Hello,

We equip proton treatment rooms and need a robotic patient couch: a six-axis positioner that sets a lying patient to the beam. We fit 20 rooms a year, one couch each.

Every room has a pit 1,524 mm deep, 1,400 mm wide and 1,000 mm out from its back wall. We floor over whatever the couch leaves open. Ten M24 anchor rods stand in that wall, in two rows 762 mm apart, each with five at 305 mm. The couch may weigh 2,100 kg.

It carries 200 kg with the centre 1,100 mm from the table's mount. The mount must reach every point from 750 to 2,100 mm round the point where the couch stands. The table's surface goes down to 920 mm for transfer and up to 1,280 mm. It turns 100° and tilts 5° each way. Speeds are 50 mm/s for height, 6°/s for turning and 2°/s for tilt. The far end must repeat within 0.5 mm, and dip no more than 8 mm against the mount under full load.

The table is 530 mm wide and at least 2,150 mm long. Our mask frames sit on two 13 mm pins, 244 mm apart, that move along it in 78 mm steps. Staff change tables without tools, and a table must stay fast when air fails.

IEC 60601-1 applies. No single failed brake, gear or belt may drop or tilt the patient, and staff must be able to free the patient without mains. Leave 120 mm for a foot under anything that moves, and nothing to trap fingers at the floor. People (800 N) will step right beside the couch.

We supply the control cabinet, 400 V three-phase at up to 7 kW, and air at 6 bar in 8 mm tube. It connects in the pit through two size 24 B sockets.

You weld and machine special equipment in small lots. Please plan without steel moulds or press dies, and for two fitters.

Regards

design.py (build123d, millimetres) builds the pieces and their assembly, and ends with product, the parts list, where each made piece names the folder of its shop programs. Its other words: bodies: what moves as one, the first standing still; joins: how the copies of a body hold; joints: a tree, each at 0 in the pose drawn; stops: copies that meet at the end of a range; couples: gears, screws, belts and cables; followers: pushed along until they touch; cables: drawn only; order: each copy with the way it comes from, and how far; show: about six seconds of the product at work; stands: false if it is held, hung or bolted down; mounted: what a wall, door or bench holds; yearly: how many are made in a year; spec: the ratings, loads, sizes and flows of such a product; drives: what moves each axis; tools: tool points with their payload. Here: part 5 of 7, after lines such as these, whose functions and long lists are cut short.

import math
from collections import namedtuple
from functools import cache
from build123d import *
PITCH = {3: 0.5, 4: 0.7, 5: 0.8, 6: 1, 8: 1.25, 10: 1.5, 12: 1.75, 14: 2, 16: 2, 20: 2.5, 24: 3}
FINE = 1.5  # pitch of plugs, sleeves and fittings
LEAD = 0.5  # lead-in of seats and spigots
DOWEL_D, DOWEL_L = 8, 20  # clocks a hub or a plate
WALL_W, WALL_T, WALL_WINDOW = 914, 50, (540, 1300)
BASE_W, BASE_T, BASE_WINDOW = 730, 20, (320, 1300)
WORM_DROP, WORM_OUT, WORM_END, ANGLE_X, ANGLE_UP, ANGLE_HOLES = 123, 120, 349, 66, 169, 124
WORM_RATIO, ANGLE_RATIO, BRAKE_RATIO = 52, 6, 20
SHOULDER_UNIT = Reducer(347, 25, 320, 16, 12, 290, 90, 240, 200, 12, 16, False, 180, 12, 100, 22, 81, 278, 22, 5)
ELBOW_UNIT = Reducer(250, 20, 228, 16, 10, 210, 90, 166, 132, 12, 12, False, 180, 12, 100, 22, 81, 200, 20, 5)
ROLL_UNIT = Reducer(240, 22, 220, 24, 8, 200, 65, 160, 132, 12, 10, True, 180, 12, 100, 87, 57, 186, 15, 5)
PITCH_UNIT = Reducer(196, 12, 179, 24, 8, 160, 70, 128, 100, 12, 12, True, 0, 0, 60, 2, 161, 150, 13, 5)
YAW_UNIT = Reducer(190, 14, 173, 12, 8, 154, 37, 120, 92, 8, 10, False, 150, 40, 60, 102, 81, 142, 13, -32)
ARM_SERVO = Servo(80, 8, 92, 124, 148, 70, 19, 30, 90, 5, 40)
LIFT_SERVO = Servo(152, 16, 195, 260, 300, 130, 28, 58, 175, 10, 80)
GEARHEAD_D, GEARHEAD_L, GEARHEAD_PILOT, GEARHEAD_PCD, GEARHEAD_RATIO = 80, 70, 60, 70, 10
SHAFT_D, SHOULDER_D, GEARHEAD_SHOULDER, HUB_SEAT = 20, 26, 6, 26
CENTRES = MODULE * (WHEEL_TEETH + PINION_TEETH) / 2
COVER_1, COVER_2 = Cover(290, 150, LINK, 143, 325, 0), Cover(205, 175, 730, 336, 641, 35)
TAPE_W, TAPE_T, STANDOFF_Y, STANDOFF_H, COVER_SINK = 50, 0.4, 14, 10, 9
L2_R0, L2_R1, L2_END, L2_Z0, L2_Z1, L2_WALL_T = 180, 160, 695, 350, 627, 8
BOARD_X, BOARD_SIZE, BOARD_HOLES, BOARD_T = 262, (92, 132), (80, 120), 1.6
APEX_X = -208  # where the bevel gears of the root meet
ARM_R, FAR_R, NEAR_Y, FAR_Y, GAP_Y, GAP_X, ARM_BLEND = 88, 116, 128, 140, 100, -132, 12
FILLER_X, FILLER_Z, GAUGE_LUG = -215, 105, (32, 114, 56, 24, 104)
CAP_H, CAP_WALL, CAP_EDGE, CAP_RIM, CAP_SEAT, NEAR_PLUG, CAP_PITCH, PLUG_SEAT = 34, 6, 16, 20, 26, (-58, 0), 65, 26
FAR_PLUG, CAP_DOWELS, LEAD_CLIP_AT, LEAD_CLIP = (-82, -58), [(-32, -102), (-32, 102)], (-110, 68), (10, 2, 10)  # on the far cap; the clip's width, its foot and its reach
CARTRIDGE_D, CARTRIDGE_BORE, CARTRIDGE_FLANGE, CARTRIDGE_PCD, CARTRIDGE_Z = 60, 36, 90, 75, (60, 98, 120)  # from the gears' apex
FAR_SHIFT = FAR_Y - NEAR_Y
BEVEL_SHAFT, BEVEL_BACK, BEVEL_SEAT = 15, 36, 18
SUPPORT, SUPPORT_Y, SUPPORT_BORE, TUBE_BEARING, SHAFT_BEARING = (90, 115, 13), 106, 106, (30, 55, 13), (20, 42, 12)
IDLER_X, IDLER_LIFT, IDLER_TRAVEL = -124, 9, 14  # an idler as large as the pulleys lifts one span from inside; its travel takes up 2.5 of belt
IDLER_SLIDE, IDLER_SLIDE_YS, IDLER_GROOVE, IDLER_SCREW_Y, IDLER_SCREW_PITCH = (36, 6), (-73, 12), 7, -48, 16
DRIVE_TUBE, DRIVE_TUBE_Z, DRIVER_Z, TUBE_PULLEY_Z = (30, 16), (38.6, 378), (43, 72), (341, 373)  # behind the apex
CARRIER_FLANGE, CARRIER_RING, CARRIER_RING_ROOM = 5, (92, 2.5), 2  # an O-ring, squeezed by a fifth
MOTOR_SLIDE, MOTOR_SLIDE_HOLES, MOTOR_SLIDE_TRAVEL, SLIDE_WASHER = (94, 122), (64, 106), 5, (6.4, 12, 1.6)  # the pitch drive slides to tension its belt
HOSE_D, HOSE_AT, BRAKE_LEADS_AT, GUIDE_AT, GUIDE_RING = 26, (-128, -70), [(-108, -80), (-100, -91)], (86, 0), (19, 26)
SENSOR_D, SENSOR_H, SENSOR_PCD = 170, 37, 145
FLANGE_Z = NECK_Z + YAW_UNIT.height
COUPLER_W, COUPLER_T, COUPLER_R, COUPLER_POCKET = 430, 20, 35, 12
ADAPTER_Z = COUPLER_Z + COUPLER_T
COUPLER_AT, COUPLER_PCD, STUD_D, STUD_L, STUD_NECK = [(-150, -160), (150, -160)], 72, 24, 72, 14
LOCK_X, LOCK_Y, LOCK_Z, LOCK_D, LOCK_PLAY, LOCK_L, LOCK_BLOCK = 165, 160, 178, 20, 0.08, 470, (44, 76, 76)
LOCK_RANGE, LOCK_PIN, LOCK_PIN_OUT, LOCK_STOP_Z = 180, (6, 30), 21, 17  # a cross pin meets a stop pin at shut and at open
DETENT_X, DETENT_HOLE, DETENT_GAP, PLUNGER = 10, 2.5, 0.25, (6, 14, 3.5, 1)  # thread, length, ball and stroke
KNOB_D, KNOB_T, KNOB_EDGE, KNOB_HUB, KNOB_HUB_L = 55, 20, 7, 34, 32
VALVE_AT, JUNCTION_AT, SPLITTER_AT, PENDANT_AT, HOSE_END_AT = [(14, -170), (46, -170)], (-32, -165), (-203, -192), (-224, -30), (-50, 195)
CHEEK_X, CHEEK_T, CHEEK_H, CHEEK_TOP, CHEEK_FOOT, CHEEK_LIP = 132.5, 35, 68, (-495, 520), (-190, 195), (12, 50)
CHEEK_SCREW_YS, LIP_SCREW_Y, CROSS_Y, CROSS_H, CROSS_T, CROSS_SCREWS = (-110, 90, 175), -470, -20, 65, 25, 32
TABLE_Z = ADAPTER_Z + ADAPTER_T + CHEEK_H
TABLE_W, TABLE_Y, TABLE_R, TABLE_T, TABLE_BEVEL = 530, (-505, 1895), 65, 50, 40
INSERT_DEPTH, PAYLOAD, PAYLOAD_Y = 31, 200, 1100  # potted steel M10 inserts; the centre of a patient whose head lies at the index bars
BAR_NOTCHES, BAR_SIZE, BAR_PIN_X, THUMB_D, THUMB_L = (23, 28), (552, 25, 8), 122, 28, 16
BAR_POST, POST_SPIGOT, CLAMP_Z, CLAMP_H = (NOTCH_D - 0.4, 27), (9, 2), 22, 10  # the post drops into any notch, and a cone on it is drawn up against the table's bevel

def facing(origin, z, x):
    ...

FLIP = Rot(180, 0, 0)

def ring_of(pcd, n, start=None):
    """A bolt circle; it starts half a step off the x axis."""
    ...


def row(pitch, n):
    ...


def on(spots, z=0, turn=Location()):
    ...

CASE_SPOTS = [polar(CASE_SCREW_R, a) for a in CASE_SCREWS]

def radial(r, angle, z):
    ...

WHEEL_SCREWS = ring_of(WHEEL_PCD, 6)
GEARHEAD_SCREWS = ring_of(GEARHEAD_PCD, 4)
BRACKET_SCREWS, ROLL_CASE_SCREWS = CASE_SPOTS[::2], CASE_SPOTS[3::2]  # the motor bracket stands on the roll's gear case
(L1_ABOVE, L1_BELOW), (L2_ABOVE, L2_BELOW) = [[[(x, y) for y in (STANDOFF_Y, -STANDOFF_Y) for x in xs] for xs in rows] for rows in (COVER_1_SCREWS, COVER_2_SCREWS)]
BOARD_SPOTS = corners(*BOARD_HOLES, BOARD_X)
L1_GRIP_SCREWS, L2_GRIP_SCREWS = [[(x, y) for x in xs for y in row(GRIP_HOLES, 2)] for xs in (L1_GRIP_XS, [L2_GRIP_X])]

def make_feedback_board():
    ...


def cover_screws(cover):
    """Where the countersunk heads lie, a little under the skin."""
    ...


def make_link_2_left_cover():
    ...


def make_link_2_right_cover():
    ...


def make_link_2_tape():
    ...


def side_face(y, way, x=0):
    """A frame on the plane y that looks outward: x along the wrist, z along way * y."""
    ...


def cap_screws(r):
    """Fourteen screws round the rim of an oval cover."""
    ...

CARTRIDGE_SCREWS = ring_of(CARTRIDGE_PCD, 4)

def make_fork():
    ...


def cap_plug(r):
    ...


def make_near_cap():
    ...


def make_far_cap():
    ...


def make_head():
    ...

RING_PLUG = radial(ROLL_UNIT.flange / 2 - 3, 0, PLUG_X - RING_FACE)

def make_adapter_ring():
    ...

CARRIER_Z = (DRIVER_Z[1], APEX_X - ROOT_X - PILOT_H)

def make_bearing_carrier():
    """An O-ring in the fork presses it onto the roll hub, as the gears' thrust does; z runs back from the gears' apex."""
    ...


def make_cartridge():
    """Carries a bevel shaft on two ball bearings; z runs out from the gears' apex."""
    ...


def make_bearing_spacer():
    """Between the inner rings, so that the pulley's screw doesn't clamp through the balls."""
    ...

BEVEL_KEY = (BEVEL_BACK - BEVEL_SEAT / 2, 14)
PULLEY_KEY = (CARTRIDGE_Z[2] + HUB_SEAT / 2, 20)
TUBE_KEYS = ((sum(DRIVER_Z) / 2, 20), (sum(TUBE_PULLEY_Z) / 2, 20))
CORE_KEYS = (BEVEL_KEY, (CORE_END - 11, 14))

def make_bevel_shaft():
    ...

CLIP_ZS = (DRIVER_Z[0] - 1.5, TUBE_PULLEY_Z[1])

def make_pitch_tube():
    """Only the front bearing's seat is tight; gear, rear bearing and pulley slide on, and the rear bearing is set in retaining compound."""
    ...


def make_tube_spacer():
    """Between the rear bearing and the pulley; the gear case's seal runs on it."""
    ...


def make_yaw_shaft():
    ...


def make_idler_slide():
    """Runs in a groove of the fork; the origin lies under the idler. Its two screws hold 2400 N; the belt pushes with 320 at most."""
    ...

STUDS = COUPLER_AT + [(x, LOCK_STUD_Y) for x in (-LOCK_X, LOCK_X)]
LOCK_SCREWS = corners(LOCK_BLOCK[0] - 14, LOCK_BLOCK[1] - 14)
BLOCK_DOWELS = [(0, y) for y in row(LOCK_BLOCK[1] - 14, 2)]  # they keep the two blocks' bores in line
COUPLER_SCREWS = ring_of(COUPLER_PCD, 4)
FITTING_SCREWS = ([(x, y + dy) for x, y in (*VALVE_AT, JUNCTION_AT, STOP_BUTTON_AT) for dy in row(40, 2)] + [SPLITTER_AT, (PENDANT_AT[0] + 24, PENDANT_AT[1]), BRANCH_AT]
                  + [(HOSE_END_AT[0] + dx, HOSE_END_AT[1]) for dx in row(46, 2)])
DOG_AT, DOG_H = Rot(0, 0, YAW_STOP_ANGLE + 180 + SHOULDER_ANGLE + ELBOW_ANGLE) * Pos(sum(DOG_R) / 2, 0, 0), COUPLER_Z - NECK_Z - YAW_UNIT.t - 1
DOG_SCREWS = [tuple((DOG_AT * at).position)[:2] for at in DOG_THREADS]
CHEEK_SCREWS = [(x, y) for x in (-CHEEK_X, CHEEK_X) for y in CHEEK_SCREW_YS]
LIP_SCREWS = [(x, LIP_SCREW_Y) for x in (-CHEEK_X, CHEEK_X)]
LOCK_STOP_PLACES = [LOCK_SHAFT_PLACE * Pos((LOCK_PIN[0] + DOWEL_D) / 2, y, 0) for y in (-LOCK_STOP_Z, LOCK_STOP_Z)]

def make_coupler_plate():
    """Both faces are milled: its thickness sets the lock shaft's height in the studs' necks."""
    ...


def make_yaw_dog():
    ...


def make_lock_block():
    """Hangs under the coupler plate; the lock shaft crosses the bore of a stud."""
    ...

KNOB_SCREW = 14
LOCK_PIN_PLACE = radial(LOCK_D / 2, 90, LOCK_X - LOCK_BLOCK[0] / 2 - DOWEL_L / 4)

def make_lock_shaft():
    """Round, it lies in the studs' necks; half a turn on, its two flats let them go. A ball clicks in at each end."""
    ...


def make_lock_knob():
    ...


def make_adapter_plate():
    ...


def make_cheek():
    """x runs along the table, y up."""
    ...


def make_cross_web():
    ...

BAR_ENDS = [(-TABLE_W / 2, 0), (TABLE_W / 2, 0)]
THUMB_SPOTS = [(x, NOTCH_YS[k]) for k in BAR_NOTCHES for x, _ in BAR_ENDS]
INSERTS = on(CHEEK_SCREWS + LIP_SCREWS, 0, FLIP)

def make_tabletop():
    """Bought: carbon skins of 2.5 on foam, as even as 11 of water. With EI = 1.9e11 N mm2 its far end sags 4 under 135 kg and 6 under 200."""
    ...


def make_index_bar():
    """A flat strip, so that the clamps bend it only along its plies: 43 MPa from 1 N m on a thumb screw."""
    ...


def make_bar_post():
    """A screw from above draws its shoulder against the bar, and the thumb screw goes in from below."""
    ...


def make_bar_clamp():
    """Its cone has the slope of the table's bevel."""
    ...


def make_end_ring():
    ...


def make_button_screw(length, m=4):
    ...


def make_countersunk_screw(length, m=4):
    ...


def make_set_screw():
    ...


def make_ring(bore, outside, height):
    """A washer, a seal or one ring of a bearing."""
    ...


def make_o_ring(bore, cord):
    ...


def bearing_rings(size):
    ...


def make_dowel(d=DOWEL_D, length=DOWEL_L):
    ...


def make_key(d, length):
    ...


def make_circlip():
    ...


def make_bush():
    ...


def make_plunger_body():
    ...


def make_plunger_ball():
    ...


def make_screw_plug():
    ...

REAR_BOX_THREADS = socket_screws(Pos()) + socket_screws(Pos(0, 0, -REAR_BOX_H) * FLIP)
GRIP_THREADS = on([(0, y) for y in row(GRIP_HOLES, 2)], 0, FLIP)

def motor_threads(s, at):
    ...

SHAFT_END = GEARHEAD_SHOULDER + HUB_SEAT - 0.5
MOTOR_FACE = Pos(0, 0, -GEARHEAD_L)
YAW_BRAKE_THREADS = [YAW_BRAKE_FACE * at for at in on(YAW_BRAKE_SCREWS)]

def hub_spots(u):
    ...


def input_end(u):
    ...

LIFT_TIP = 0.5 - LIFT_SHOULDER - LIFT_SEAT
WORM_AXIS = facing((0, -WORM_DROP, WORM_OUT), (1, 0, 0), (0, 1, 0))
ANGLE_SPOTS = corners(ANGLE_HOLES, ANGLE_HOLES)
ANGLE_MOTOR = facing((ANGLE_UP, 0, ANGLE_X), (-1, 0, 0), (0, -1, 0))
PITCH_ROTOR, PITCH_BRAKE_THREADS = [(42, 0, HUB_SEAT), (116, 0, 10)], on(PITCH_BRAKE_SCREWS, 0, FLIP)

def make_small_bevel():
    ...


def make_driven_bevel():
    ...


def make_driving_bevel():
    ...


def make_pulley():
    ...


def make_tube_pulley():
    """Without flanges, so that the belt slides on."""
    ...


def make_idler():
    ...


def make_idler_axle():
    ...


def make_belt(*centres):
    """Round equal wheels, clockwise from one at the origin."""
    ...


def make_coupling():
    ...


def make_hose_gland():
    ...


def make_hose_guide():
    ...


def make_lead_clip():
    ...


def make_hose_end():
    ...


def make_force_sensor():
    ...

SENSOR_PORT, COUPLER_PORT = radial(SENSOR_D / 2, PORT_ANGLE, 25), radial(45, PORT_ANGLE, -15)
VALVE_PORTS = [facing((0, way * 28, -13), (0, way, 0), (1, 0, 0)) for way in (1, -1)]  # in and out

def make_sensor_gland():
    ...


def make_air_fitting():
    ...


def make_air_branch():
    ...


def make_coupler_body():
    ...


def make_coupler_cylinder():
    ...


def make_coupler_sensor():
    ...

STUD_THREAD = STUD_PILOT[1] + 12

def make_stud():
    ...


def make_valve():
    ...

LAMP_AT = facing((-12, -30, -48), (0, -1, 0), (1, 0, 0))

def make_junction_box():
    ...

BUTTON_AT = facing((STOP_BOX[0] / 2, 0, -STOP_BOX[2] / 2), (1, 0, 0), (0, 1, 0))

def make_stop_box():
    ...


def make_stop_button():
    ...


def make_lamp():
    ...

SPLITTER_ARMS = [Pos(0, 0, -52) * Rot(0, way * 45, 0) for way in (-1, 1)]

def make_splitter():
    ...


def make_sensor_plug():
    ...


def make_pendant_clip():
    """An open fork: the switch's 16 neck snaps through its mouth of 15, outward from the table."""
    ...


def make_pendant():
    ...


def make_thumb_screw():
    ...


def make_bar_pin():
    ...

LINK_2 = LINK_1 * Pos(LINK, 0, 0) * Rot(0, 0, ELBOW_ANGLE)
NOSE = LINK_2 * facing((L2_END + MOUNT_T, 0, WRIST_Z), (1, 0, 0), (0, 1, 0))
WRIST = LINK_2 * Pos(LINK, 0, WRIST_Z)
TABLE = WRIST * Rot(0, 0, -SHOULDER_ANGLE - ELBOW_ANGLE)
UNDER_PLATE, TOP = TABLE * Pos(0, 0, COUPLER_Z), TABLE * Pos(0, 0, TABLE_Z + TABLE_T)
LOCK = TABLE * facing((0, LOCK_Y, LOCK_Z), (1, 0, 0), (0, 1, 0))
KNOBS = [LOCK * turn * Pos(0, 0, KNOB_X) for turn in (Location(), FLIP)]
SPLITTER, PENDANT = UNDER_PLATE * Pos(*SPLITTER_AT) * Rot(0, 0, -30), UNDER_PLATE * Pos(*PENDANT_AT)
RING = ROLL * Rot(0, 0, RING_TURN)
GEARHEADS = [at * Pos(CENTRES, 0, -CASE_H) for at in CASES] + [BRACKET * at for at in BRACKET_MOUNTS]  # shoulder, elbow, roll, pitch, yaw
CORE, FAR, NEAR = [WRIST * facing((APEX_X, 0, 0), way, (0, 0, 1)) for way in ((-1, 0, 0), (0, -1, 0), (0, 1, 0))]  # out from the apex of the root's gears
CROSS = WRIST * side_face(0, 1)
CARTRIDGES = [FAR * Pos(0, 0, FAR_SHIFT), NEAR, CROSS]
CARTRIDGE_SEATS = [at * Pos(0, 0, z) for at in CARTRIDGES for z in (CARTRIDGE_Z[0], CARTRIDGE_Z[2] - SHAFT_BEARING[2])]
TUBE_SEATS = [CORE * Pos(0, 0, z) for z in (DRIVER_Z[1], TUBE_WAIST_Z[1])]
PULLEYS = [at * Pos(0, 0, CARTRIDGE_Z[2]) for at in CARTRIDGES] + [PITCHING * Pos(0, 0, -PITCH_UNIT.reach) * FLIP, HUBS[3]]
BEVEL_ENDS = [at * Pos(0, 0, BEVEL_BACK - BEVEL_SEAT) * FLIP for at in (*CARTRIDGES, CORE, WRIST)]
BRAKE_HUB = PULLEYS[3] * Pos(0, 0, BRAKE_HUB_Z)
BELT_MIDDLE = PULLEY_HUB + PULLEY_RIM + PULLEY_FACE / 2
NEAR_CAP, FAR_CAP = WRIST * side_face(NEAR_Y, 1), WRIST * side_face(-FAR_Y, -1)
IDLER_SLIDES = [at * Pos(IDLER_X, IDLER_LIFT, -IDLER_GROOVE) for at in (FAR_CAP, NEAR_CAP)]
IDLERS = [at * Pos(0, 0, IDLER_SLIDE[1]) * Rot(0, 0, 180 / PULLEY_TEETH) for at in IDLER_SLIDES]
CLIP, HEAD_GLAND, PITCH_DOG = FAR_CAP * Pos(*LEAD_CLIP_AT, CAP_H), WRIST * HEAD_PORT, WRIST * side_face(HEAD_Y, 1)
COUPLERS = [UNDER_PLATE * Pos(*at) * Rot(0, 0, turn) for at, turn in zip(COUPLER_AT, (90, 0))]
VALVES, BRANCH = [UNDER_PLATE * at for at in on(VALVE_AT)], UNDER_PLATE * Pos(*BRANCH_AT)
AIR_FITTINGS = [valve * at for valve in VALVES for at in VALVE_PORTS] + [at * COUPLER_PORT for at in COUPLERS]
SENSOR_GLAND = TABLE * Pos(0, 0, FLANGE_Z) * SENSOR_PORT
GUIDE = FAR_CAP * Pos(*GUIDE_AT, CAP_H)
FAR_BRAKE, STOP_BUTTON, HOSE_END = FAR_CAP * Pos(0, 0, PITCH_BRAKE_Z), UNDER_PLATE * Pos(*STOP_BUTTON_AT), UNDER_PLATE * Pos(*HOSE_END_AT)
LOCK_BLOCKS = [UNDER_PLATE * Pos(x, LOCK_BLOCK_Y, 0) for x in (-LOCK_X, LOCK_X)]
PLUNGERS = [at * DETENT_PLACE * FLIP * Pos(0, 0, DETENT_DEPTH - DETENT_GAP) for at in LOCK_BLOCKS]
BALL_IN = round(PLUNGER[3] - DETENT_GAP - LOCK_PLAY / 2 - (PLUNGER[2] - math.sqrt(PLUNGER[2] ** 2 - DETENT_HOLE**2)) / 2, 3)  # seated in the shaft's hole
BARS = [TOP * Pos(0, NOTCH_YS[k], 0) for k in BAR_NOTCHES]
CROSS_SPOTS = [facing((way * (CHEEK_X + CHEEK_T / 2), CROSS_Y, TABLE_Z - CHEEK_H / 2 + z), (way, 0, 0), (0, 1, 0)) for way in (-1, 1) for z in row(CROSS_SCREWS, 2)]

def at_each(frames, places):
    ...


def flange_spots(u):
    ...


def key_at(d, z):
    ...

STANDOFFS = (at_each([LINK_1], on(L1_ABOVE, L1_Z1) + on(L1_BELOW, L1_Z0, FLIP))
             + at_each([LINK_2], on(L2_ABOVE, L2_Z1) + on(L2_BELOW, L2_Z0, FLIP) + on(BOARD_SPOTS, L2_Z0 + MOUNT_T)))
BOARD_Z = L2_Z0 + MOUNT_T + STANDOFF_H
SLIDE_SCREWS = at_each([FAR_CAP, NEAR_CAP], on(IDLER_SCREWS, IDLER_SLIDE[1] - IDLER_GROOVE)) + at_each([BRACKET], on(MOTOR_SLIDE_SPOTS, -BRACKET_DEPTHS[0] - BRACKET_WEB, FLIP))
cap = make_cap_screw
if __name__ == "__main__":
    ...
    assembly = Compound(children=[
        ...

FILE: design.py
        LINK_2 * Pos(BOARD_X, 0, BOARD_Z) * make_feedback_board(),  # Feedback board-1
        *[LINK_2 * at * make_button_screw(8) for at in on(BOARD_SPOTS, BOARD_Z + BOARD_T)],  # Board screw
        *[LINK_2 * at * cap(6, 20) for at in on(L2_GRIP_SCREWS, L2_Z1)],  # Link 2 clamp screw
        LINK_2 * make_link_2_left_cover(),  # Link 2 left cover-1
        LINK_2 * make_link_2_right_cover(),  # Link 2 right cover-1
        *[LINK_2 * at * make_countersunk_screw(10) for at in cover_screws(COVER_2)],  # Link 2 cover screw
        LINK_2 * make_link_2_tape(),  # Link 2 seam tape-1
        NOSE * Pos(*HOSE_AT) * make_hose_gland(),  # Hose gland-1

        RING * make_adapter_ring(),  # Adapter ring-1
        WRIST * make_fork(),  # Fork-1
        WRIST * make_head(),  # Head-1
        NEAR_CAP * make_near_cap(),  # Near cap-1
        FAR_CAP * make_far_cap(),  # Far cap-1
        *[FAR_CAP * at * make_dowel() for at in on(CAP_DOWELS, -DOWEL_L / 2)],  # Cap dowel
        *[face * at * cap(6, 35) for face, r in ((NEAR_CAP, ARM_R), (FAR_CAP, FAR_R)) for at in on(cap_screws(r), CAP_SEAT)],  # Cap screw
        *[at * make_screw_plug() for at in (NEAR_CAP * cap_plug(ARM_R), FAR_CAP * cap_plug(FAR_R), WRIST * Pos(FILLER_X, 0, FILLER_Z), RING * RING_PLUG)],  # Screw plug
        GUIDE * make_hose_guide(),  # Hose guide-1
        *[GUIDE * at * cap(4, 10) for at in on([(0, y) for y in row(24, 2)], 4)],  # Hose guide screw
        CLIP * make_lead_clip(),  # Lead clip-1
        CLIP * Pos(0, 0, LEAD_CLIP[1]) * cap(4, 10),  # Lead clip screw-1
        CORE * make_bearing_carrier(),  # Bearing carrier-1
        CORE * Pos(0, 0, CARRIER_Z[1] - CARRIER_FLANGE - CARRIER_RING_ROOM / 2) * make_o_ring(*CARRIER_RING),  # Carrier O-ring-1
        CORE * make_pitch_tube(),  # Pitch tube-1
        CORE * make_yaw_shaft(),  # Yaw shaft-1
        *[CORE * at * make_bush() for at in (Pos(0, 0, DRIVE_TUBE_Z[0]) * FLIP, Pos(0, 0, DRIVE_TUBE_Z[1]))],  # Bush
        *[CORE * Pos(0, 0, z) * make_circlip() for z in CLIP_ZS],  # Circlip
        *[at * bearing_rings(TUBE_BEARING)[0] for at in TUBE_SEATS],  # Tube bearing inner
        *[at * bearing_rings(TUBE_BEARING)[1] for at in TUBE_SEATS],  # Tube bearing outer
        CORE * make_tube_spacer(),  # Tube spacer-1
        CORE * make_coupling(),  # Coupling-1
        *[at * make_cartridge() for at in CARTRIDGES],  # Cartridge
        *[at * cap(6, 25) for at in at_each(CARTRIDGES, on(CARTRIDGE_SCREWS, CARTRIDGE_Z[2] - 7))],  # Cartridge screw
        *[at * make_bevel_shaft() for at in CARTRIDGES],  # Bevel shaft
        *[at * make_bearing_spacer() for at in at_each(CARTRIDGES, [Pos(0, 0, CARTRIDGE_Z[0] + SHAFT_BEARING[2])]) + [PULLEYS[3] * Pos(0, 0, HUB_SEAT)]],  # Bearing spacer
        *[at * bearing_rings(SHAFT_BEARING)[0] for at in CARTRIDGE_SEATS],  # Shaft bearing inner
        *[at * bearing_rings(SHAFT_BEARING)[1] for at in CARTRIDGE_SEATS],  # Shaft bearing outer
        CROSS * Pos(0, 0, SUPPORT_Y) * bearing_rings(SUPPORT)[0],  # Support bearing inner-1
        CROSS * Pos(0, 0, SUPPORT_Y) * bearing_rings(SUPPORT)[1],  # Support bearing outer-1
        CORE * make_driving_bevel(),  # Driving bevel-1
        FAR * make_driven_bevel(),  # Driven bevel-1
        *[at * make_small_bevel() for at in (NEAR, CROSS, CORE, WRIST)],  # Small bevel
        *[at * make_ring(5.3, 20, 1.2) for at in BEVEL_ENDS],  # Bevel washer
        *[at * Pos(0, 0, 1.2) * cap(5, 12) for at in BEVEL_ENDS],  # Bevel screw
        *[at * make_key(BEVEL_SHAFT, BEVEL_KEY[1]) for at in at_each(CARTRIDGES, [key_at(BEVEL_SHAFT, BEVEL_KEY[0])]) + [CORE * key_at(BEVEL_SHAFT, z) for z, _ in CORE_KEYS]],  # Small key
        *[at * make_key(SHAFT_D, PULLEY_KEY[1]) for at in at_each(CARTRIDGES, [key_at(SHAFT_D, PULLEY_KEY[0])]) + [BRAKE_HUB * key_at(SHAFT_D, HUB_SEAT / 2)]],  # Large key
        *[CORE * key_at(DRIVE_TUBE[0], z) * make_key(DRIVE_TUBE[0], length) for z, length in TUBE_KEYS],  # Tube key
        *[at * make_pulley() for at in PULLEYS],  # Pulley
        CORE * Pos(0, 0, TUBE_PULLEY_Z[0]) * make_tube_pulley(),  # Tube pulley-1
        *[WRIST * side_face(way * (y + BELT_MIDDLE), way, APEX_X) * make_belt((IDLER_X - APEX_X, IDLER_LIFT), (-APEX_X, 0)) for way, y in ((-1, CARTRIDGE_Z[2] + FAR_SHIFT), (1, CARTRIDGE_Z[2]))],  # Wrist belt
        GEARHEADS[3] * Pos(CENTRES, 0, GEARHEAD_SHOULDER + BELT_MIDDLE) * Rot(0, 0, 180) * make_belt((CENTRES, 0)),  # Motor belt-1
        *[at * make_idler_slide() for at in IDLER_SLIDES],  # Idler slide
        *[at * make_idler_axle() for at in IDLERS],  # Idler axle
        *[at * make_idler() for at in IDLERS],  # Idler
        *[at * make_ring(*SLIDE_WASHER) for at in SLIDE_SCREWS],  # Slide washer
        *[at * Pos(0, 0, SLIDE_WASHER[2]) * cap(6, 20) for at in SLIDE_SCREWS[:4]],  # Idler screw
        *[at * Pos(0, 0, SLIDE_WASHER[2]) * cap(6, 25) for at in SLIDE_SCREWS[4:]],  # Motor slide screw

        TABLE * Pos(0, 0, FLANGE_Z) * make_force_sensor(),  # Force sensor-1
        *[at * make_sensor_gland() for at in (SENSOR_GLAND, *at_each([NOSE], on(BRAKE_LEADS_AT)), HEAD_GLAND)],  # Sensor gland
        UNDER_PLATE * make_coupler_plate(),  # Coupler plate-1
        *[UNDER_PLATE * at * cap(10, 25) for at in on(ring_of(SENSOR_PCD, 8), COUPLER_T - 11)],  # Sensor screw
        *[at * make_coupler_body() for at in COUPLERS],  # Coupler
        *[at * make_coupler_cylinder() for at in COUPLERS],  # Coupler cylinder
        *[at * make_coupler_sensor() for at in COUPLERS],  # Coupler sensor
        *[UNDER_PLATE * at * cap(6, 25) for at in at_each(on(COUPLER_AT), on(COUPLER_SCREWS, COUPLER_T - 7))],  # Coupler screw
        *[at * make_lock_block() for at in LOCK_BLOCKS],  # Lock block
        *[at * make_dowel() for at in at_each(LOCK_BLOCKS, on(BLOCK_DOWELS, -DOWEL_L / 2))],  # Block dowel
        *[at * cap(6, 25) for at in at_each(LOCK_BLOCKS, on(LOCK_SCREWS, COUPLER_T - 7))],  # Lock screw
        LOCK * make_lock_shaft(),  # Lock shaft-1
        LOCK * LOCK_PIN_PLACE * Pos(0, 0, LOCK_PIN_OUT - LOCK_D / 2 - LOCK_PIN[1]) * make_dowel(*LOCK_PIN),  # Lock pin-1
        *[LOCK_BLOCKS[1] * at * Pos(0, 0, -DOWEL_L / 2) * make_dowel() for at in LOCK_STOP_PLACES],  # Lock stop
        *[at * make_plunger_body() for at in PLUNGERS],  # Plunger
        *[at * Pos(0, 0, -BALL_IN) * make_plunger_ball() for at in PLUNGERS],  # Plunger ball
        *[at * make_lock_knob() for at in KNOBS],  # Lock knob
        *[at * Pos(0, 0, -0.55) * make_ring(21, 37, 0.5) for at in KNOBS],  # Wave washer
        *[at * radial(KNOB_HUB / 2, 0, KNOB_SCREW) * make_set_screw() for at in KNOBS],  # Knob screw
        *[at * make_valve() for at in VALVES],  # Valve
        BRANCH * make_air_branch(),  # Air branch-1
        *[at * make_air_fitting() for at in AIR_FITTINGS],  # Air fitting
        UNDER_PLATE * Pos(*JUNCTION_AT) * make_junction_box(),  # Junction box-1
        UNDER_PLATE * Pos(*JUNCTION_AT) * LAMP_AT * make_lamp(),  # Lamp-1
        SPLITTER * make_splitter(),  # Splitter-1
        *[SPLITTER * at * make_sensor_plug() for at in SPLITTER_ARMS],  # Sensor plug
        PENDANT * make_pendant_clip(),  # Hand switch clip-1
        PENDANT * make_pendant(),  # Hand switch-1
        HOSE_END * make_hose_end(),  # Hose end-1
        STOP_BUTTON * make_stop_box(),  # Stop box-1
        STOP_BUTTON * BUTTON_AT * make_stop_button(),  # Stop button-1

        UNDER_PLATE * DOG_AT * make_yaw_dog(),  # Yaw dog-1
        *[UNDER_PLATE * at * cap(12, 30) for at in on(DOG_SCREWS, COUPLER_T - 12.5)],  # Dog screw
        *[UNDER_PLATE * at * cap(4, 20) for at in on(FITTING_SCREWS, COUPLER_T - 10)],  # Fitting screw

        TABLE * Pos(0, 0, ADAPTER_Z) * make_adapter_plate(),  # Adapter plate-1
        *[TABLE * at * make_stud() for at in on(STUDS, ADAPTER_Z)],  # Stud
        *[TABLE * facing((x, 0, TABLE_Z - CHEEK_H), (1, 0, 0), (0, 1, 0)) * make_cheek() for x in (-CHEEK_X, CHEEK_X)],  # Cheek
        TABLE * facing((0, CROSS_Y, TABLE_Z - CHEEK_H / 2), (0, -1, 0), (1, 0, 0)) * make_cross_web(),  # Cross web-1
        *[TABLE * at * cap(10, 55) for at in CROSS_SPOTS],  # Cross screw
        *[TABLE * at * cap(10, 110) for at in on(CHEEK_SCREWS, ADAPTER_Z + 11, FLIP)],  # Cheek screw
        *[TABLE * at * cap(10, 40) for at in on(LIP_SCREWS, TABLE_Z - CHEEK_LIP[0], FLIP)],  # Lip screw
        TABLE * Pos(0, 0, TABLE_Z) * make_tabletop(),  # Tabletop-1
        TOP * facing((0, TABLE_Y[0], -TABLE_T / 2), (0, -1, 0), (1, 0, 0)) * make_end_ring(),  # End ring-1
        *[at * make_index_bar() for at in BARS],  # Index bar
        *[at * make_bar_post() for at in at_each(BARS, on(BAR_ENDS))],  # Bar post
        *[at * make_button_screw(16, 6) for at in at_each(BARS, on(BAR_ENDS, BAR_SIZE[2]))],  # Post screw
        *[at * make_bar_pin() for at in at_each(BARS, on([(-BAR_PIN_X, 0), (BAR_PIN_X, 0)], BAR_SIZE[2]))],  # Bar pin
        *[TOP * at * make_bar_clamp() for at in on(THUMB_SPOTS, CLAMP_Z - TABLE_T)],  # Bar clamp
        *[TOP * at * make_thumb_screw() for at in on(THUMB_SPOTS, CLAMP_Z - TABLE_T)],  # Thumb screw
    ])


# ---- Product
def lot(name, n=1, k=1):
    """The k-th lot of n copies."""
    return [f"{name}-{n * (k - 1) + i + 1}" for i in range(n)]


def one(*names, k=1):
    return [f"{name}-{k}" for name in names]


def point(frame, *at):
    return [round(v, 3) for v in (frame * Pos(*at)).position]


def heading(frame, *way):
    return [round(v, 5) + 0 for v in ((frame * Pos(*way)).position - frame.position).normalized()]


def threads(places, d, depth, male=False, pitch=None):
    return [{"male": male, "d": d, "pitch": pitch or PITCH[d], "from": point(at, 0, 0, 0), "to": point(at, 0, 0, -depth)} for at in places]


def bought(name, material, finish, grams, tapped=None, **more):
    return {"bought": name, "material": material, "finish": finish, "grams": grams, **({"threads": tapped} if tapped else {}), **more}


S355, ALLOY, CASTING = "structural steel S355", "aluminium 6061-T6", "aluminium A356"
WHITE, GREY, BLUE, BLACK = "#d9d3bf paint", "#8b9096 paint", "#3c5a78 paint", "#17181a paint"
MADE = [
    (S355, GREY, ["Wall plate", "Base plate", "Web", "Bed", "Buffer lug", "Floor plate", "Wiper ring", "Connector panel", "Carriage plate", "Long side", "Short side", "Shelf", "Column", "Collar", "Column head", "Column foot",
                  "Stop block", "Link 1 floor", "Link 1 deck", "Link 1 side", "Shoulder band", "Elbow band", "Hub ring", "Middle rib", "End rib", "Elbow seat", "Hatch",
                  "Link 2 floor", "Link 2 roof", "Link 2 side", "Link 2 band", "Nose bar", "Nose plate"]),
    (S355, BLACK, ["Yaw dog", "Shoulder cam", "Elbow cam"]),
    (S355, "zinc steel", ["Idler slide"]),
    (S355, WHITE, ["Yaw stop"]),
    ("steel DC01", WHITE, ["Sleeve", "Skirt"]),
    ("rubber NBR", "black rubber", ["Wiper"]),
    ("ABS", WHITE, ["Link 1 left cover", "Link 1 right cover", "Link 2 left cover", "Link 2 right cover"]),
    ("ductile cast iron EN-GJS-400-18", WHITE, ["Fork"]),
    (CASTING, WHITE, ["Head", "Near cap", "Far cap"]),
    ("steel C45", WHITE, ["Adapter ring"]),
    ("case-hardening steel 16MnCr5", "steel", ["Spur wheel", "Spur pinion"]),
    ("steel C45", "steel", ["Pitch tube", "Yaw shaft", "Bevel shaft", "Cartridge", "Bearing spacer", "Tube spacer", "Roll stop", "Pitch dog"]),
    ("stainless steel 303", "stainless steel", ["Lock shaft", "Bar post"]),
    (ALLOY, "aluminium", ["Gear case", "Roll gear case", "Motor bracket", "Motor slide", "Bearing carrier", "Adapter plate", "Cheek", "Cross web"]),
    (ALLOY, BLACK, ["Coupler plate", "Lock block", "Lock knob"]),
    ("acetal (POM)", "white plastic", ["Cable guide"]),
    ("acetal (POM)", "black plastic", ["Bar clamp"]),
    ("ABS", "#efece2 plastic", ["End ring"]),
    ("phenolic laminate", BLACK, ["Index bar"]),
    ("FR4", "green", ["Feedback board"]),
]
# Screws are class 12.9 where they carry a reducer or a guide, and all are set with thread-locking fluid.
SCREWS = {
    "ISO4762 M4x10": ["Hose guide screw", "Lead clip screw"], "ISO4762 M4x12": ["Guide screw", "Wiper screw"], "ISO4762 M4x20": ["Fitting screw", "Socket screw"], "ISO4762 M4x25": ["Gland screw"], "ISO4762 M4x30": ["Switch screw"],
    "ISO4762 M5x12": ["Bevel screw"], "ISO4762 M5x20": ["Motor screw"], "ISO4762 M5x40": ["Yaw brake screw"], "ISO4762 M6x10": ["Earth screw"],
    "ISO4762 M6x16": ["Gearhead screw", "End screw", "Foot screw", "Roll brake screw", "Pitch brake screw", "Release unit screw"], "ISO4762 M6x20": ["Idler screw", "Link 2 clamp screw"],
    "ISO4762 M6x25": ["Wheel screw", "Cartridge screw", "Coupler screw", "Lock screw", "Motor slide screw"], "ISO4762 M6x35": ["Cap screw", "Link 1 clamp screw"], "ISO4762 M6x50": ["Case screw"], "ISO4762 M6x110": ["Bracket screw"],
    "ISO4762 M8x20": ["Panel screw"], "ISO4762 M8x30": ["Pitch flange screw", "Yaw flange screw"], "ISO4762 M8x40": ["Yaw stop screw"], "ISO4762 M8x100": ["Roll flange screw"],
    "ISO4762 M10x25": ["Sensor screw"], "ISO4762 M10x30": ["Nose screw"], "ISO4762 M10x35": ["Angle screw", "Elbow flange screw"], "ISO4762 M10x40": ["Lift motor screw", "Lip screw"],
    "ISO4762 M10x45": ["Yaw hub screw"], "ISO4762 M10x50": ["Pitch dog screw"], "ISO4762 M10x55": ["Cross screw"], "ISO4762 M10x65": ["Elbow cam screw"], "ISO4762 M10x110": ["Cheek screw"], "ISO4762 M10x120": ["Roll hub screw"],
    "ISO4762 M12x30": ["Lift pinion screw", "Dog screw"], "ISO4762 M12x40": ["Block screw", "Brake screw", "Shoulder flange screw"], "ISO4762 M12x45": ["Stop screw", "Elbow hub screw"], "ISO4762 M12x50": ["Shoulder cam screw"],
    "ISO4762 M12x55": ["Rack screw"], "ISO4762 M12x90": ["Pitch hub screw"], "ISO4762 M14x50": ["Rail screw"], "ISO4762 M16x45": ["Gearbox screw", "Shoulder hub screw"], "ISO4017 M20x80": ["Frame bolt"], "ISO4026 M5x8": ["Knob screw"],
    "ISO7380 M4x8": ["Board screw"], "ISO7380 M4x10": ["Sleeve screw", "Skirt screw", "Hatch screw"], "ISO7380 M6x16": ["Post screw"], "ISO10642 M4x10": ["Link 1 cover screw", "Link 2 cover screw"], "ISO10642 M8x30": ["Floor screw"],
    "ISO7089 M6": ["Slide washer"], "ORING 92x2.5": ["Carrier O-ring"], "ISO2338 6x30": ["Lock pin"], "ISO2338 8x20": ["Dowel", "Lock stop", "Cap dowel", "Block dowel"], "ISO2338 10x70": ["Rack dowel"],
    "BEARING 6004": ["Shaft bearing inner", "Shaft bearing outer"],  # 2RS C3: they keep the gears' grease off the belts, and both their rings are pressed
}
SCREW_FINISHES = {"Cap screw": "zinc steel", "Roll flange screw": "zinc steel", "Yaw flange screw": "zinc steel", "Yaw stop screw": "zinc steel", "Sleeve screw": WHITE}
WORM_BOX, ANGLE_BOX = f"worm gearbox {WORM_RATIO}:1, 123 centres, 1500 N m, input clamp hub", f"right-angle bevel gearbox {ANGLE_RATIO}:1, 150 N m, input clamp hub"
SAFETY_BRAKE = f"planetary gearbox {BRAKE_RATIO}:1, size 160, 1200 N m, with spring-applied brake 60 N m, 24 V 50 W, and multi-turn encoder"
RACK_SET, SECOND_BRAKE = "rack and pinion set, module 5, hardened and ground", "spring-applied brake 32 N m, 24 V 40 W, bore 20, 148 x 64, closed, with piloted flange and multi-turn bus encoder"
SHAFT_BRAKE = "permanent-magnet brake 36 N m, 24 V 26 W, on when unpowered, 100 x 92, with shaft 20 on sealed bearings and multi-turn bus encoder"
HOLLOW_BRAKE = "permanent-magnet brake 18 N m, 24 V 24 W, on when unpowered, bore 20, 80 x 54, sealed against grease, with multi-turn bus encoder"
TOOTHED_IDLER = "toothed idler HTD 8M, 28 teeth, 22 wide, on two sealed ball bearings, with M6 stud"
STOP_UNIT, BALL_PLUNGER = "emergency stop button in its box, 40 mm head, twist release, 2 NC", "ball plunger M6 x 14, slot, steel, 7 to 14 N"
BIG_MOTOR = "AC servo motor 400 V 3 kW, 9.5 N m, 3000 rpm, with 24 V brake of 12 N m, resolver, thermal protector and a hexagon for hand winding"
MOTOR = "AC servo motor 400 V 750 W, 2.4 N m, 3000 rpm, with 24 V brake of 4.5 N m, resolver and thermal protector"
PLANETARY = f"planetary gearbox {GEARHEAD_RATIO}:1, size 80, 60 N m, input clamp hub"
COUPLER = "pneumatic pull-stud clamp, spring-locked, 6 bar to release, 25 kN, with 24 V lock sensor"
JUNCTION, HAND_SWITCH = "sensor junction box 24 V, 8 ports, with lamp", "hold-to-run hand switch 24 V with clip and coiled lead"
Y_SPLITTER = "M12 Y splitter with two moulded sensor plugs"


def reducer(name, u, torque, tilt, finish, grams):
    unit = f"cycloidal reducer {u.ratio}:1, {u.flange} across, {torque} N m at 1 rpm, with taper roller main bearings for {tilt} N m of tilt and seal"
    end = (threads([input_end(u)], 6, 18) if u is PITCH_UNIT else threads([input_end(u)], 5, 14) if u is YAW_UNIT else threads(on(WHEEL_SCREWS, -u.reach, FLIP), 6, 15))
    return {f"{name} reducer": bought(unit, "steel", finish, grams[0], threads(YAW_BRAKE_THREADS, 5, 7) if u is YAW_UNIT else None),
            f"{name} hub": bought(unit, "steel", finish, grams[1], None if u.through else threads(hub_spots(u), u.hub_m, 2 * u.hub_m + 4)),
            f"{name} input": bought(unit, "steel", "steel", grams[2], end),
            f"{name} bearing": bought(unit, "bearing steel", "bright steel", grams[3]),
            f"{name} seal": bought(unit, "rubber", "black rubber", grams[4])}


LIFT_THREAD = threads([Pos(0, 0, LIFT_TIP) * FLIP], 12, 32)
PAIR = threads(on([(0, y) for y in row(40, 2)]), 4, 13)
PIECES = {
    **{name: {"folder": name.lower().replace(" ", "_"), "material": material, "finish": finish} for material, finish, names in MADE for name in names},
    **{name: {"bought": size, **({"finish": SCREW_FINISHES[name]} if name in SCREW_FINISHES else {})} for size, names in SCREWS.items() for name in names},
    "Anchor": bought("cast-in anchor rod M24 x 570 with three nuts and washers", "steel", "zinc steel", 2500, threads([Pos(0, 0, WALL_T)], 24, WALL_T, True)),
    "Levelling sleeve": bought("levelling sleeve M30 x 1.5 with lock nut, for an M20 bolt", "steel", "zinc steel", 270, threads([Pos(0, 0, BASE_T)], 30, BASE_T, True, FINE)),
    "Buffer": bought("rubber buffer mount 50 x 30 M10, stud 28 mm and tapped hole", "rubber", "black rubber", 120, threads([Pos()], 10, 28, True)),
    "Rail": bought("profile rail for roller guides, size 55, 1490 long", "steel", "bright steel", 24500),
    "Runner block": bought("flanged roller block for a profile rail, size 55, preloaded", "steel", "steel", 5800),
    "Rack": bought(RACK_SET, "steel", "blackened steel", 17000),
    "Lift pinion": bought(RACK_SET, "steel", "steel", 2400),
    "Lift washer": bought("shaft end washer M12, 60 x 4", "steel", "zinc steel", 84),
    "Limit switch": bought("inductive limit switch 24 V, normally closed, 8 mm range, block form 60 x 22 x 26", "plastic", "#d9a41e plastic", 60),
    "Socket": bought("heavy-duty panel socket, size 24 B, keyed", "aluminium", GREY, 320),
    "Rear box": bought("rear box for a size 24 B socket and cable entry, 50 deep", "aluminium", GREY, 390, threads(REAR_BOX_THREADS, 4, 11)),
    "Cable gland": bought("split cable gland, size 24 B, with a strain relief grommet for each cable", "PA6", "black plastic", 170),
    "Cable clamp": bought("two-part cable clamp with rubber inserts for ten cables", "PA6", "black plastic", 120, threads(GRIP_THREADS, 6, 18)),
    "Earth lug": bought("bare ring terminal 10 mm2, M6", "copper, tinned", "tin", 3.6),
    "Air inlet": bought("push-in bulkhead fitting M16 x 1.5 for 8 mm tube", "brass", "nickel", 40, threads([Pos()], 16, 16, True, FINE)),
    "Inlet nut": bought("bulkhead nut M16 x 1.5, 19 across flats", "brass", "nickel", 4.7, threads([Pos(0, 0, 5)], 16, 5, pitch=FINE)),
    "Worm gearbox": bought(WORM_BOX, "cast iron", BLUE, 72000, threads([WORM_AXIS * at for at in on(ANGLE_SPOTS, WORM_END)], 10, 26)),
    "Worm wheel": bought(WORM_BOX, "steel", "steel", 18000, LIFT_THREAD),
    "Worm": bought(WORM_BOX, "steel", "steel", 6000),
    "Safety brake": bought(SAFETY_BRAKE, "steel", BLUE, 22000),
    "Safety brake rotor": bought(SAFETY_BRAKE, "steel", "steel", 6000, LIFT_THREAD),
    "Safety brake disc": bought(SAFETY_BRAKE, "steel", "steel", 1300),
    "Pitch brake": bought(SECOND_BRAKE, "steel", WHITE, 5200, threads(PITCH_BRAKE_THREADS, 6, 14)),
    "Pitch brake rotor": bought(SECOND_BRAKE, "steel", "steel", 500),
    "Roll brake": bought(SHAFT_BRAKE, "steel", BLACK, 3100, threads(on(GEARHEAD_SCREWS), 6, 14)),
    "Roll brake rotor": bought(SHAFT_BRAKE, "steel", "steel", 800, threads([Pos(0, 0, SHAFT_END)], 6, 18)),
    "Yaw brake": bought(HOLLOW_BRAKE, "steel", BLACK, 1050),
    "Yaw brake rotor": bought(HOLLOW_BRAKE, "steel", "steel", 300),
    "Release unit": bought("emergency lowering and brake release unit 24 V, with 7 Ah battery, charger, fuse, relays and three braking resistors", "steel", GREY, 4200),
    "Angle gearhead": bought(ANGLE_BOX, "aluminium", BLUE, 8500, threads(motor_threads(LIFT_SERVO, ANGLE_MOTOR), 10, 30)),
    "Angle gearhead output": bought(ANGLE_BOX, "steel", "steel", 1800),
    "Angle gearhead input": bought(ANGLE_BOX, "steel", "steel", 1150),
    "Lift stator": bought(BIG_MOTOR, "steel", BLACK, 12000),
    "Lift rotor": bought(BIG_MOTOR, "steel", "steel", 6000),
    "Lift brake": bought(BIG_MOTOR, "steel", BLACK, 3500),
    "Lift resolver": bought(BIG_MOTOR, "aluminium", BLACK, 1000),
    "Stator": bought(MOTOR, "steel", BLACK, 1900),
    "Rotor": bought(MOTOR, "steel", "steel", 850),
    "Motor brake": bought(MOTOR, "steel", BLACK, 650),
    "Resolver": bought(MOTOR, "aluminium", BLACK, 250),
    "Gearhead": bought(PLANETARY, "steel", "steel", 1600, threads(on(GEARHEAD_SCREWS), 6, 14) + threads(motor_threads(ARM_SERVO, MOTOR_FACE), 5, 15)),
    "Gearhead output": bought(PLANETARY, "steel", "steel", 360, threads([Pos(0, 0, SHAFT_END)], 6, 18)),
    "Gearhead input": bought(PLANETARY, "steel", "steel", 160),
    **reducer("Shoulder", SHOULDER_UNIT, 4000, 15000, GREY, (16000, 25000, 1900, 2300, 35)),
    **reducer("Elbow", ELBOW_UNIT, 2200, 7500, GREY, (9500, 10000, 1900, 1300, 25)),
    **reducer("Roll", ROLL_UNIT, 3000, 5000, WHITE, (6200, 7000, 4200, 720, 22)),
    **reducer("Pitch", PITCH_UNIT, 2400, 2600, GREY, (3800, 5800, 1000, 440, 18)),
    **reducer("Yaw", YAW_UNIT, 1600, 2800, WHITE, (4300, 5400, 1050, 400, 17)),
    "Wave washer": bought("wave spring washer 21 x 37 x 0.3, 1.5 free, 40 N at 0.5", "spring steel", "stainless steel", 1.7),
    "Case seal": bought("rotary shaft seal 40 x 62 x 7, type A, nbr", "rubber", "black rubber", 27),
    "Plunger": bought(BALL_PLUNGER, "mild steel", "blackened steel", 2.36, threads([Pos()], *PLUNGER[:2], True)),
    "Plunger ball": bought(BALL_PLUNGER, "hardened steel", "bright steel", 0.175),
    "End washer": bought("large or penny washer M6, 25 x 1.5, zinc steel", "mild steel", "zinc steel", 5.4),
    "Bevel washer": bought("large or penny washer M5, 20 x 1.2, zinc steel", "mild steel", "zinc steel", 2.75),
    "Standoff": bought("threaded hexagon pillar M4, 10 high, with stud", "brass", "brass", 3.61, threads([Pos(0, 0, -1.05)], 4, 6.95, True) + threads([Pos(0, 0, STANDOFF_H)], 4, 8)),
    "Link 1 seam tape": bought("self-adhesive PVC seam tape, 50 wide, 1.5 m", "PVC", "#2f5fc0 plastic", 38, flexible=True),
    "Link 2 seam tape": bought("self-adhesive PVC seam tape, 50 wide, 1.25 m", "PVC", "#2f5fc0 plastic", 32, flexible=True),
    "Hose gland": bought("conduit gland M25 x 1.5 for 26 mm hose", "PA6", "black plastic", 28, threads([Pos()], 25, 12, True, FINE)),
    "Hose guide": bought("conduit holder for 26 mm hose", "PA6", "black plastic", 17),
    "Hose end": bought("conduit end flange for 26 mm hose", "PA6", "black plastic", 75, threads(on([(x, 0) for x in row(46, 2)]), 4, 13)),
    "Screw plug": bought("screw plug DIN908 M16x1.5, steel, hexagon socket 8", "steel", WHITE, 22.3, threads([Pos(0, 0, -2.25)], 16, 9.75, True, FINE)),
    "Bush": bought("flanged composite bush 15 x 17 x 12, flange 23", "steel", "bronze", 5.94),
    "Circlip": bought("shaft circlip DIN 471 30 x 1.5, groove 28.6 x 1.6", "spring steel", "blackened steel", 3.2, flexible=True),
    "Tube bearing inner": bought("ball bearing 6006-2RS C3, 30 x 55 x 13", "bearing steel", "bright steel", 40),
    "Tube bearing outer": bought("ball bearing 6006-2RS C3, 30 x 55 x 13", "bearing steel", "bright steel", 80),
    "Support bearing inner": bought("ball bearing 61818-2RS, 90 x 115 x 13", "bearing steel", "bright steel", 100),
    "Support bearing outer": bought("ball bearing 61818-2RS, 90 x 115 x 13", "bearing steel", "bright steel", 180),
    "Coupling": bought("backlash-free clamp coupling 40 x 50, bores 15 and 20 with keyways", "aluminium", "aluminium", 140),
    "Driving bevel": bought("mitre gear, module 3, 28 teeth, hardened, bore 30", "steel", "blackened steel", 510),
    "Driven bevel": bought("mitre gear, module 3, 28 teeth, hardened, bore 15", "steel", "blackened steel", 390),
    "Small bevel": bought("mitre gear, module 2.5, 20 teeth, hardened, bore 15", "steel", "blackened steel", 118),
    "Small key": bought("parallel key DIN6885 A 5 x 5 x 14, steel C45", "steel", "steel", 2.5),
    "Large key": bought("parallel key DIN6885 A 6 x 6 x 20, steel C45", "steel", "steel", 5.29),
    "Tube key": bought("parallel key DIN6885 A 8 x 7 x 20, steel C45", "steel", "steel", 8.04),
    "Pulley": bought("timing pulley HTD 8M, 28 teeth, 20 mm belt, bore 20, keyway", "steel", "blackened steel", 630),
    "Tube pulley": bought("timing pulley HTD 8M, 28 teeth, 20 mm belt, bore 30, keyway, no flanges", "steel", "blackened steel", 635),
    "Wrist belt": bought("timing belt round-tooth 8 mm, 20 wide, endless, 640 long, 80 teeth", "rubber", "black rubber", 61.2, flexible=True),
    "Motor belt": bought("timing belt round-tooth 8 mm, 20 wide, endless, 424 long, 53 teeth", "rubber", "black rubber", 40.5, flexible=True),
    "Idler": bought(TOOTHED_IDLER, "aluminium", "aluminium", 230),
    "Idler axle": bought(TOOTHED_IDLER, "steel", "zinc steel", 27, threads([Pos()], 6, IDLER_SLIDE[1] - LEAD, True)),
    "Lead clip": bought("nylon cable clamp, P form, for a 5 mm cable and an M4 screw", "PA6", "black plastic", 0.6),
    "Sensor gland": bought("cable gland M8 x 1.25, cable 3 to 5 mm", "brass", "nickel", 10, threads([Pos()], 8, 6, True)),
    "Air fitting": bought("push-in pneumatic fitting M5, 6 mm tube, straight, 10 bar", "brass", "brass", 11, threads([Pos()], 5, 4, True)),
    "Air branch": bought("push-in Y fitting, 8 mm tube to two of 6 mm, 10 bar", "plastic", "black plastic", 16, threads([Pos()], 4, 13)),
    "Force sensor": bought("six-axis force and torque sensor 24 V, 170 x 37, 8 kN, 2500 N m, with overload stops", "steel", "#b9b4a4 paint", 4800, threads(on(ring_of(SENSOR_PCD, 8), SENSOR_H), 10, 20) + threads([SENSOR_PORT], 8, 7)),
    "Coupler": bought(COUPLER, "steel", "blackened steel", 1200, threads(on(COUPLER_SCREWS), 6, 16) + threads([COUPLER_PORT], 5, 5) + threads([Pos(0, 0, -22)], 40, 8, pitch=FINE)),
    "Coupler cylinder": bought(COUPLER, "steel", "#77746c paint", 350, threads([Pos(0, 0, -22)], 40, 8, True, FINE) + threads([Pos(0, 0, -46)], 30, 8, pitch=FINE)),
    "Coupler sensor": bought(COUPLER, "plastic", "black plastic", 25, threads([Pos(0, 0, -46)], 30, 8, True, FINE)),
    "Stud": bought("pull stud 24 x 72, M12 x 1 with pilot 16, hardened, for the coupler", "steel", "bright steel", 228, threads([Pos(0, 0, STUD_THREAD)], 12, 12, True, 1)),
    "Valve": bought("3/2 solenoid air valve 24 V 2 W, closed at rest, M5 ports", "aluminium", BLACK, 170, PAIR + threads(VALVE_PORTS, 5, 5)),
    "Junction box": bought(JUNCTION, "plastic", "black plastic", 190, PAIR),
    "Lamp": bought(JUNCTION, "plastic", "#e02a2a plastic", 0.2),
    "Stop box": bought(STOP_UNIT, "plastic", "#d9a41e plastic", 110, PAIR),
    "Stop button": bought(STOP_UNIT, "plastic", "#c8202a plastic", 22),
    "Tabletop": bought("radiotherapy couch top 2400 x 530 x 50, carbon skins on foam, indexed, with potted steel M10 inserts", "carbon fibre", BLACK, 16000, threads(INSERTS, 10, INSERT_DEPTH)),
    "Splitter": bought(Y_SPLITTER, "zinc", "nickel", 45, threads([Pos()], 4, 13)),
    "Sensor plug": bought(Y_SPLITTER, "plastic", "#e0a626 plastic", 9),
    "Hand switch clip": bought(HAND_SWITCH, "plastic", "black plastic", 12, threads([Pos(24, 0, 0)], 4, 13)),
    "Hand switch": bought(HAND_SWITCH, "plastic", "#efece2 plastic", 55),
    "Bar pin": bought("headed locating pin 10 x 15 with knurled shank, red anodised", "aluminium", "#c8202a paint", 4.5),
    "Thumb screw": bought("thumb screw M6 x 20, head 28", "PA6", "black plastic", 11, threads([Pos(0, 0, THUMB_L)], 6, THUMB_L, True)),
}

CARRIAGE_WELDMENT = one("Carriage plate", "Long side", "Short side", "Column", "Collar", "Column head") + lot("Shelf", 2)
LINK_1_WELDMENT = one("Link 1 floor", "Link 1 deck", "Shoulder band", "Elbow band", "Hub ring", "Middle rib", "End rib", "Elbow seat") + lot("Link 1 side", 2)
LINK_2_WELDMENT = one("Link 2 floor", "Link 2 roof", "Link 2 band") + lot("Nose bar", 2) + lot("Link 2 side", 2)
STANDOFF_NAMES = lot("Standoff", len(STANDOFFS))
L1_COUNT, L2_COUNT = len(L1_ABOVE + L1_BELOW), len(L2_ABOVE + L2_BELOW)
L1_POSTS, L2_POSTS, BOARD_POSTS = STANDOFF_NAMES[:L1_COUNT], STANDOFF_NAMES[L1_COUNT:-4], STANDOFF_NAMES[-4:]
ROLL_CASE_NAMES = lot("Case screw", len(CASE_SPOTS), 3)[:len(ROLL_CASE_SCREWS)]
AXES = ("shoulder", "elbow", "roll", "pitch", "yaw")


def flange_screws(name, u):
    return lot(f"{name} flange screw", len(flange_spots(u)))


def cam(name):
    return [f"{name} cam-1"] + lot(f"{name} cam screw", 2)


def switch(k):
    return [f"Limit switch-{k}"] + lot("Switch screw", 2, k)


def housing(name, u):
    return one(f"{name} reducer", f"{name} seal") + lot(f"{name} bearing", 2) + flange_screws(name, u)


def hub(name, u):
    return [f"{name} hub-1", f"Dowel-{AXES.index(name.lower()) + 1}"] + lot(f"{name} hub screw", u.hub_n)


def drive(k):
    return one("Gearhead", "Stator", "Motor brake", "Resolver", k=k) + lot("Gearhead screw", 4, k) + lot("Motor screw", 4, k)


def gear_case(k):
    return one("Gear case", "Cable guide", k=k) + lot("Case screw", len(CASE_SPOTS), k) + lot("Guide screw", 3, k) + drive(k)


def cartridge(k):
    return one("Cartridge", k=k) + lot("Cartridge screw", 4, k) + lot("Shaft bearing outer", 2, k)


def earth(k):
    return one("Earth lug", "Earth screw", k=k)


def bevel_shaft(k):
    return one("Bevel shaft", "Bearing spacer", "Pulley", "Small key", "Large key", "Bevel washer", "Bevel screw", k=k) + lot("Shaft bearing inner", 2, k) + one("End washer", "End screw", k=k + 3)


BODIES = {
    "frame": one("Wall plate"),
    "carriage": (CARRIAGE_WELDMENT + one("Column foot", "Worm gearbox", "Safety brake", "Angle gearhead", "Lift stator", "Lift brake", "Lift resolver") + lot("Sleeve screw", 8) + lot("Runner block", 4)
                 + lot("Block screw", 16) + lot("Stop block", 2) + lot("Stop screw", 4) + lot("Gearbox screw", 4) + lot("Brake screw", 6) + lot("Angle screw", 4) + lot("Lift motor screw", 4)
                 + lot("Sleeve", 2) + lot("Skirt", 2) + lot("Skirt screw", 4) + lot("Foot screw", 4) + lot("Cable gland", 3) + lot("Gland screw", 12) + earth(2) + housing("Shoulder", SHOULDER_UNIT) + cam("Shoulder") + gear_case(1)),
    "lift pinion": one("Worm wheel", "Lift pinion", "Lift washer", "Lift pinion screw"),
    "brake pinion": one("Safety brake rotor") + one("Lift pinion", "Lift washer", "Lift pinion screw", k=2),
    "brake disc": one("Safety brake disc"),
    "worm": one("Worm", "Angle gearhead output"),
    "lift rotor": one("Lift rotor", "Angle gearhead input"),
    "link 1": (LINK_1_WELDMENT + one("Hatch", "Link 1 left cover", "Link 1 right cover", "Link 1 seam tape") + lot("Hatch screw", 6) + L1_POSTS + lot("Link 1 cover screw", L1_COUNT)
               + lot("Cable clamp", 2) + lot("Link 1 clamp screw", 4) + earth(3) + switch(3) + switch(4) + hub("Shoulder", SHOULDER_UNIT) + hub("Elbow", ELBOW_UNIT)),
    "link 2": (LINK_2_WELDMENT + one("Nose plate", "Motor bracket", "Feedback board", "Link 2 left cover", "Link 2 right cover", "Link 2 seam tape", "Hose gland", "Adapter ring", "Motor belt")
               + lot("Nose screw", 8) + lot("Bracket screw", 4) + lot("Board screw", 4) + L2_POSTS + BOARD_POSTS + lot("Link 2 cover screw", L2_COUNT) + ["Screw plug-4", "Dowel-7", "Dowel-8"]
               + ["Cable clamp-3"] + lot("Link 2 clamp screw", 2) + earth(4) + housing("Elbow", ELBOW_UNIT) + cam("Elbow") + housing("Roll", ROLL_UNIT) + gear_case(2)
               + one("Roll gear case", "Case seal", "Roll brake", "Motor slide") + lot("Roll brake screw", 4) + lot("Motor slide screw", 4) + lot("Slide washer", 4, 2)
               + ["Sensor gland-2", "Sensor gland-3"] + ROLL_CASE_NAMES + drive(3) + drive(4) + drive(5)),
    "fork": (one("Fork", "Near cap", "Far cap", "Hose guide", "Bearing carrier", "Tube bearing outer", "Support bearing outer", "Roll stop", "Pitch brake") + lot("Pitch brake screw", 3) + lot("Cap screw", 28) + lot("Screw plug", 3) + lot("Hose guide screw", 2)
             + one("Carrier O-ring", "Lead clip", "Lead clip screw") + lot("Cap dowel", 2) + lot("Idler slide", 2) + lot("Idler axle", 2) + lot("Idler screw", 4) + lot("Slide washer", 4)
             + lot("Wrist belt", 2) + hub("Roll", ROLL_UNIT) + housing("Pitch", PITCH_UNIT) + cartridge(1) + cartridge(2)),
    "head": (one("Head", "Support bearing inner", "Pitch dog", "Yaw stop", "Yaw brake") + ["Sensor gland-4"] + lot("Pitch dog screw", 2) + lot("Yaw stop screw", 3) + lot("Yaw brake screw", 4)
             + hub("Pitch", PITCH_UNIT) + housing("Yaw", YAW_UNIT) + cartridge(3)),
    "table": (hub("Yaw", YAW_UNIT) + one("Force sensor", "Sensor gland", "Air branch", "Coupler plate", "Junction box", "Lamp", "Splitter", "Hand switch clip", "Hand switch", "Hose end", "Adapter plate", "Cross web", "Tabletop", "End ring")
              + one("Stop box", "Stop button", "Yaw dog") + lot("Dog screw", 2) + lot("Lock stop", 2) + lot("Plunger", 2)
              + [copy for name in ("Coupler", "Coupler cylinder", "Coupler sensor", "Lock block", "Wave washer", "Valve", "Sensor plug", "Cheek", "Lip screw", "Index bar") for copy in lot(name, 2)]
              + [copy for name in ("Stud", "Block dowel", "Cross screw", "Bar pin", "Bar post", "Post screw", "Bar clamp", "Thumb screw") for copy in lot(name, 4)]
              + lot("Air fitting", len(AIR_FITTINGS)) + lot("Sensor screw", 8) + lot("Coupler screw", 8) + lot("Lock screw", 8) + lot("Fitting screw", len(FITTING_SCREWS)) + lot("Cheek screw", 6) + ["Dowel-6"]),
    "lock": one("Lock shaft", "Lock pin") + lot("Lock knob", 2) + lot("Knob screw", 2),
    **{f"detent {k}": one("Plunger ball", k=k) for k in (1, 2)},
    **{f"{axis} wheel": one(f"{axis.title()} input") + one("Spur wheel", k=k) + lot("Wheel screw", 6, k) + ["Tube bearing outer-2"] * (axis == "roll") for k, axis in enumerate(AXES[:3], 1)},
    **{f"{axis} pinion": one("Spur pinion", "Gearhead output", "End washer", "End screw", k=k) for k, axis in enumerate(AXES[:3], 1)},
    **{f"{axis} rotor": one("Rotor", "Gearhead input", k=k) for k, axis in enumerate(AXES, 1)},
    "roll brake pinion": ["Roll brake rotor-1", "Spur pinion-4", "End washer-9", "End screw-9"],
    "far idler": ["Idler-1"],
    "near idler": ["Idler-2"],
    "pitch input": ["Pitch input-1", "Pulley-4", "Bearing spacer-4", "Large key-4", "Pitch brake rotor-1", "End washer-7", "End screw-7"],
    "far shaft": bevel_shaft(1) + ["Driven bevel-1"],
    "pitch tube": one("Pitch tube", "Driving bevel", "Tube spacer", "Tube pulley") + lot("Bush", 2) + lot("Circlip", 2) + lot("Tube bearing inner", 2) + lot("Tube key", 2),
    "pitch pulley": ["Gearhead output-4", "Pulley-5", "End washer-8", "End screw-8"],
    "yaw input": ["Yaw input-1", "Yaw brake rotor-1", "Small bevel-4", "Bevel washer-5", "Bevel screw-5"],
    "cross shaft": bevel_shaft(3) + ["Small bevel-2"],
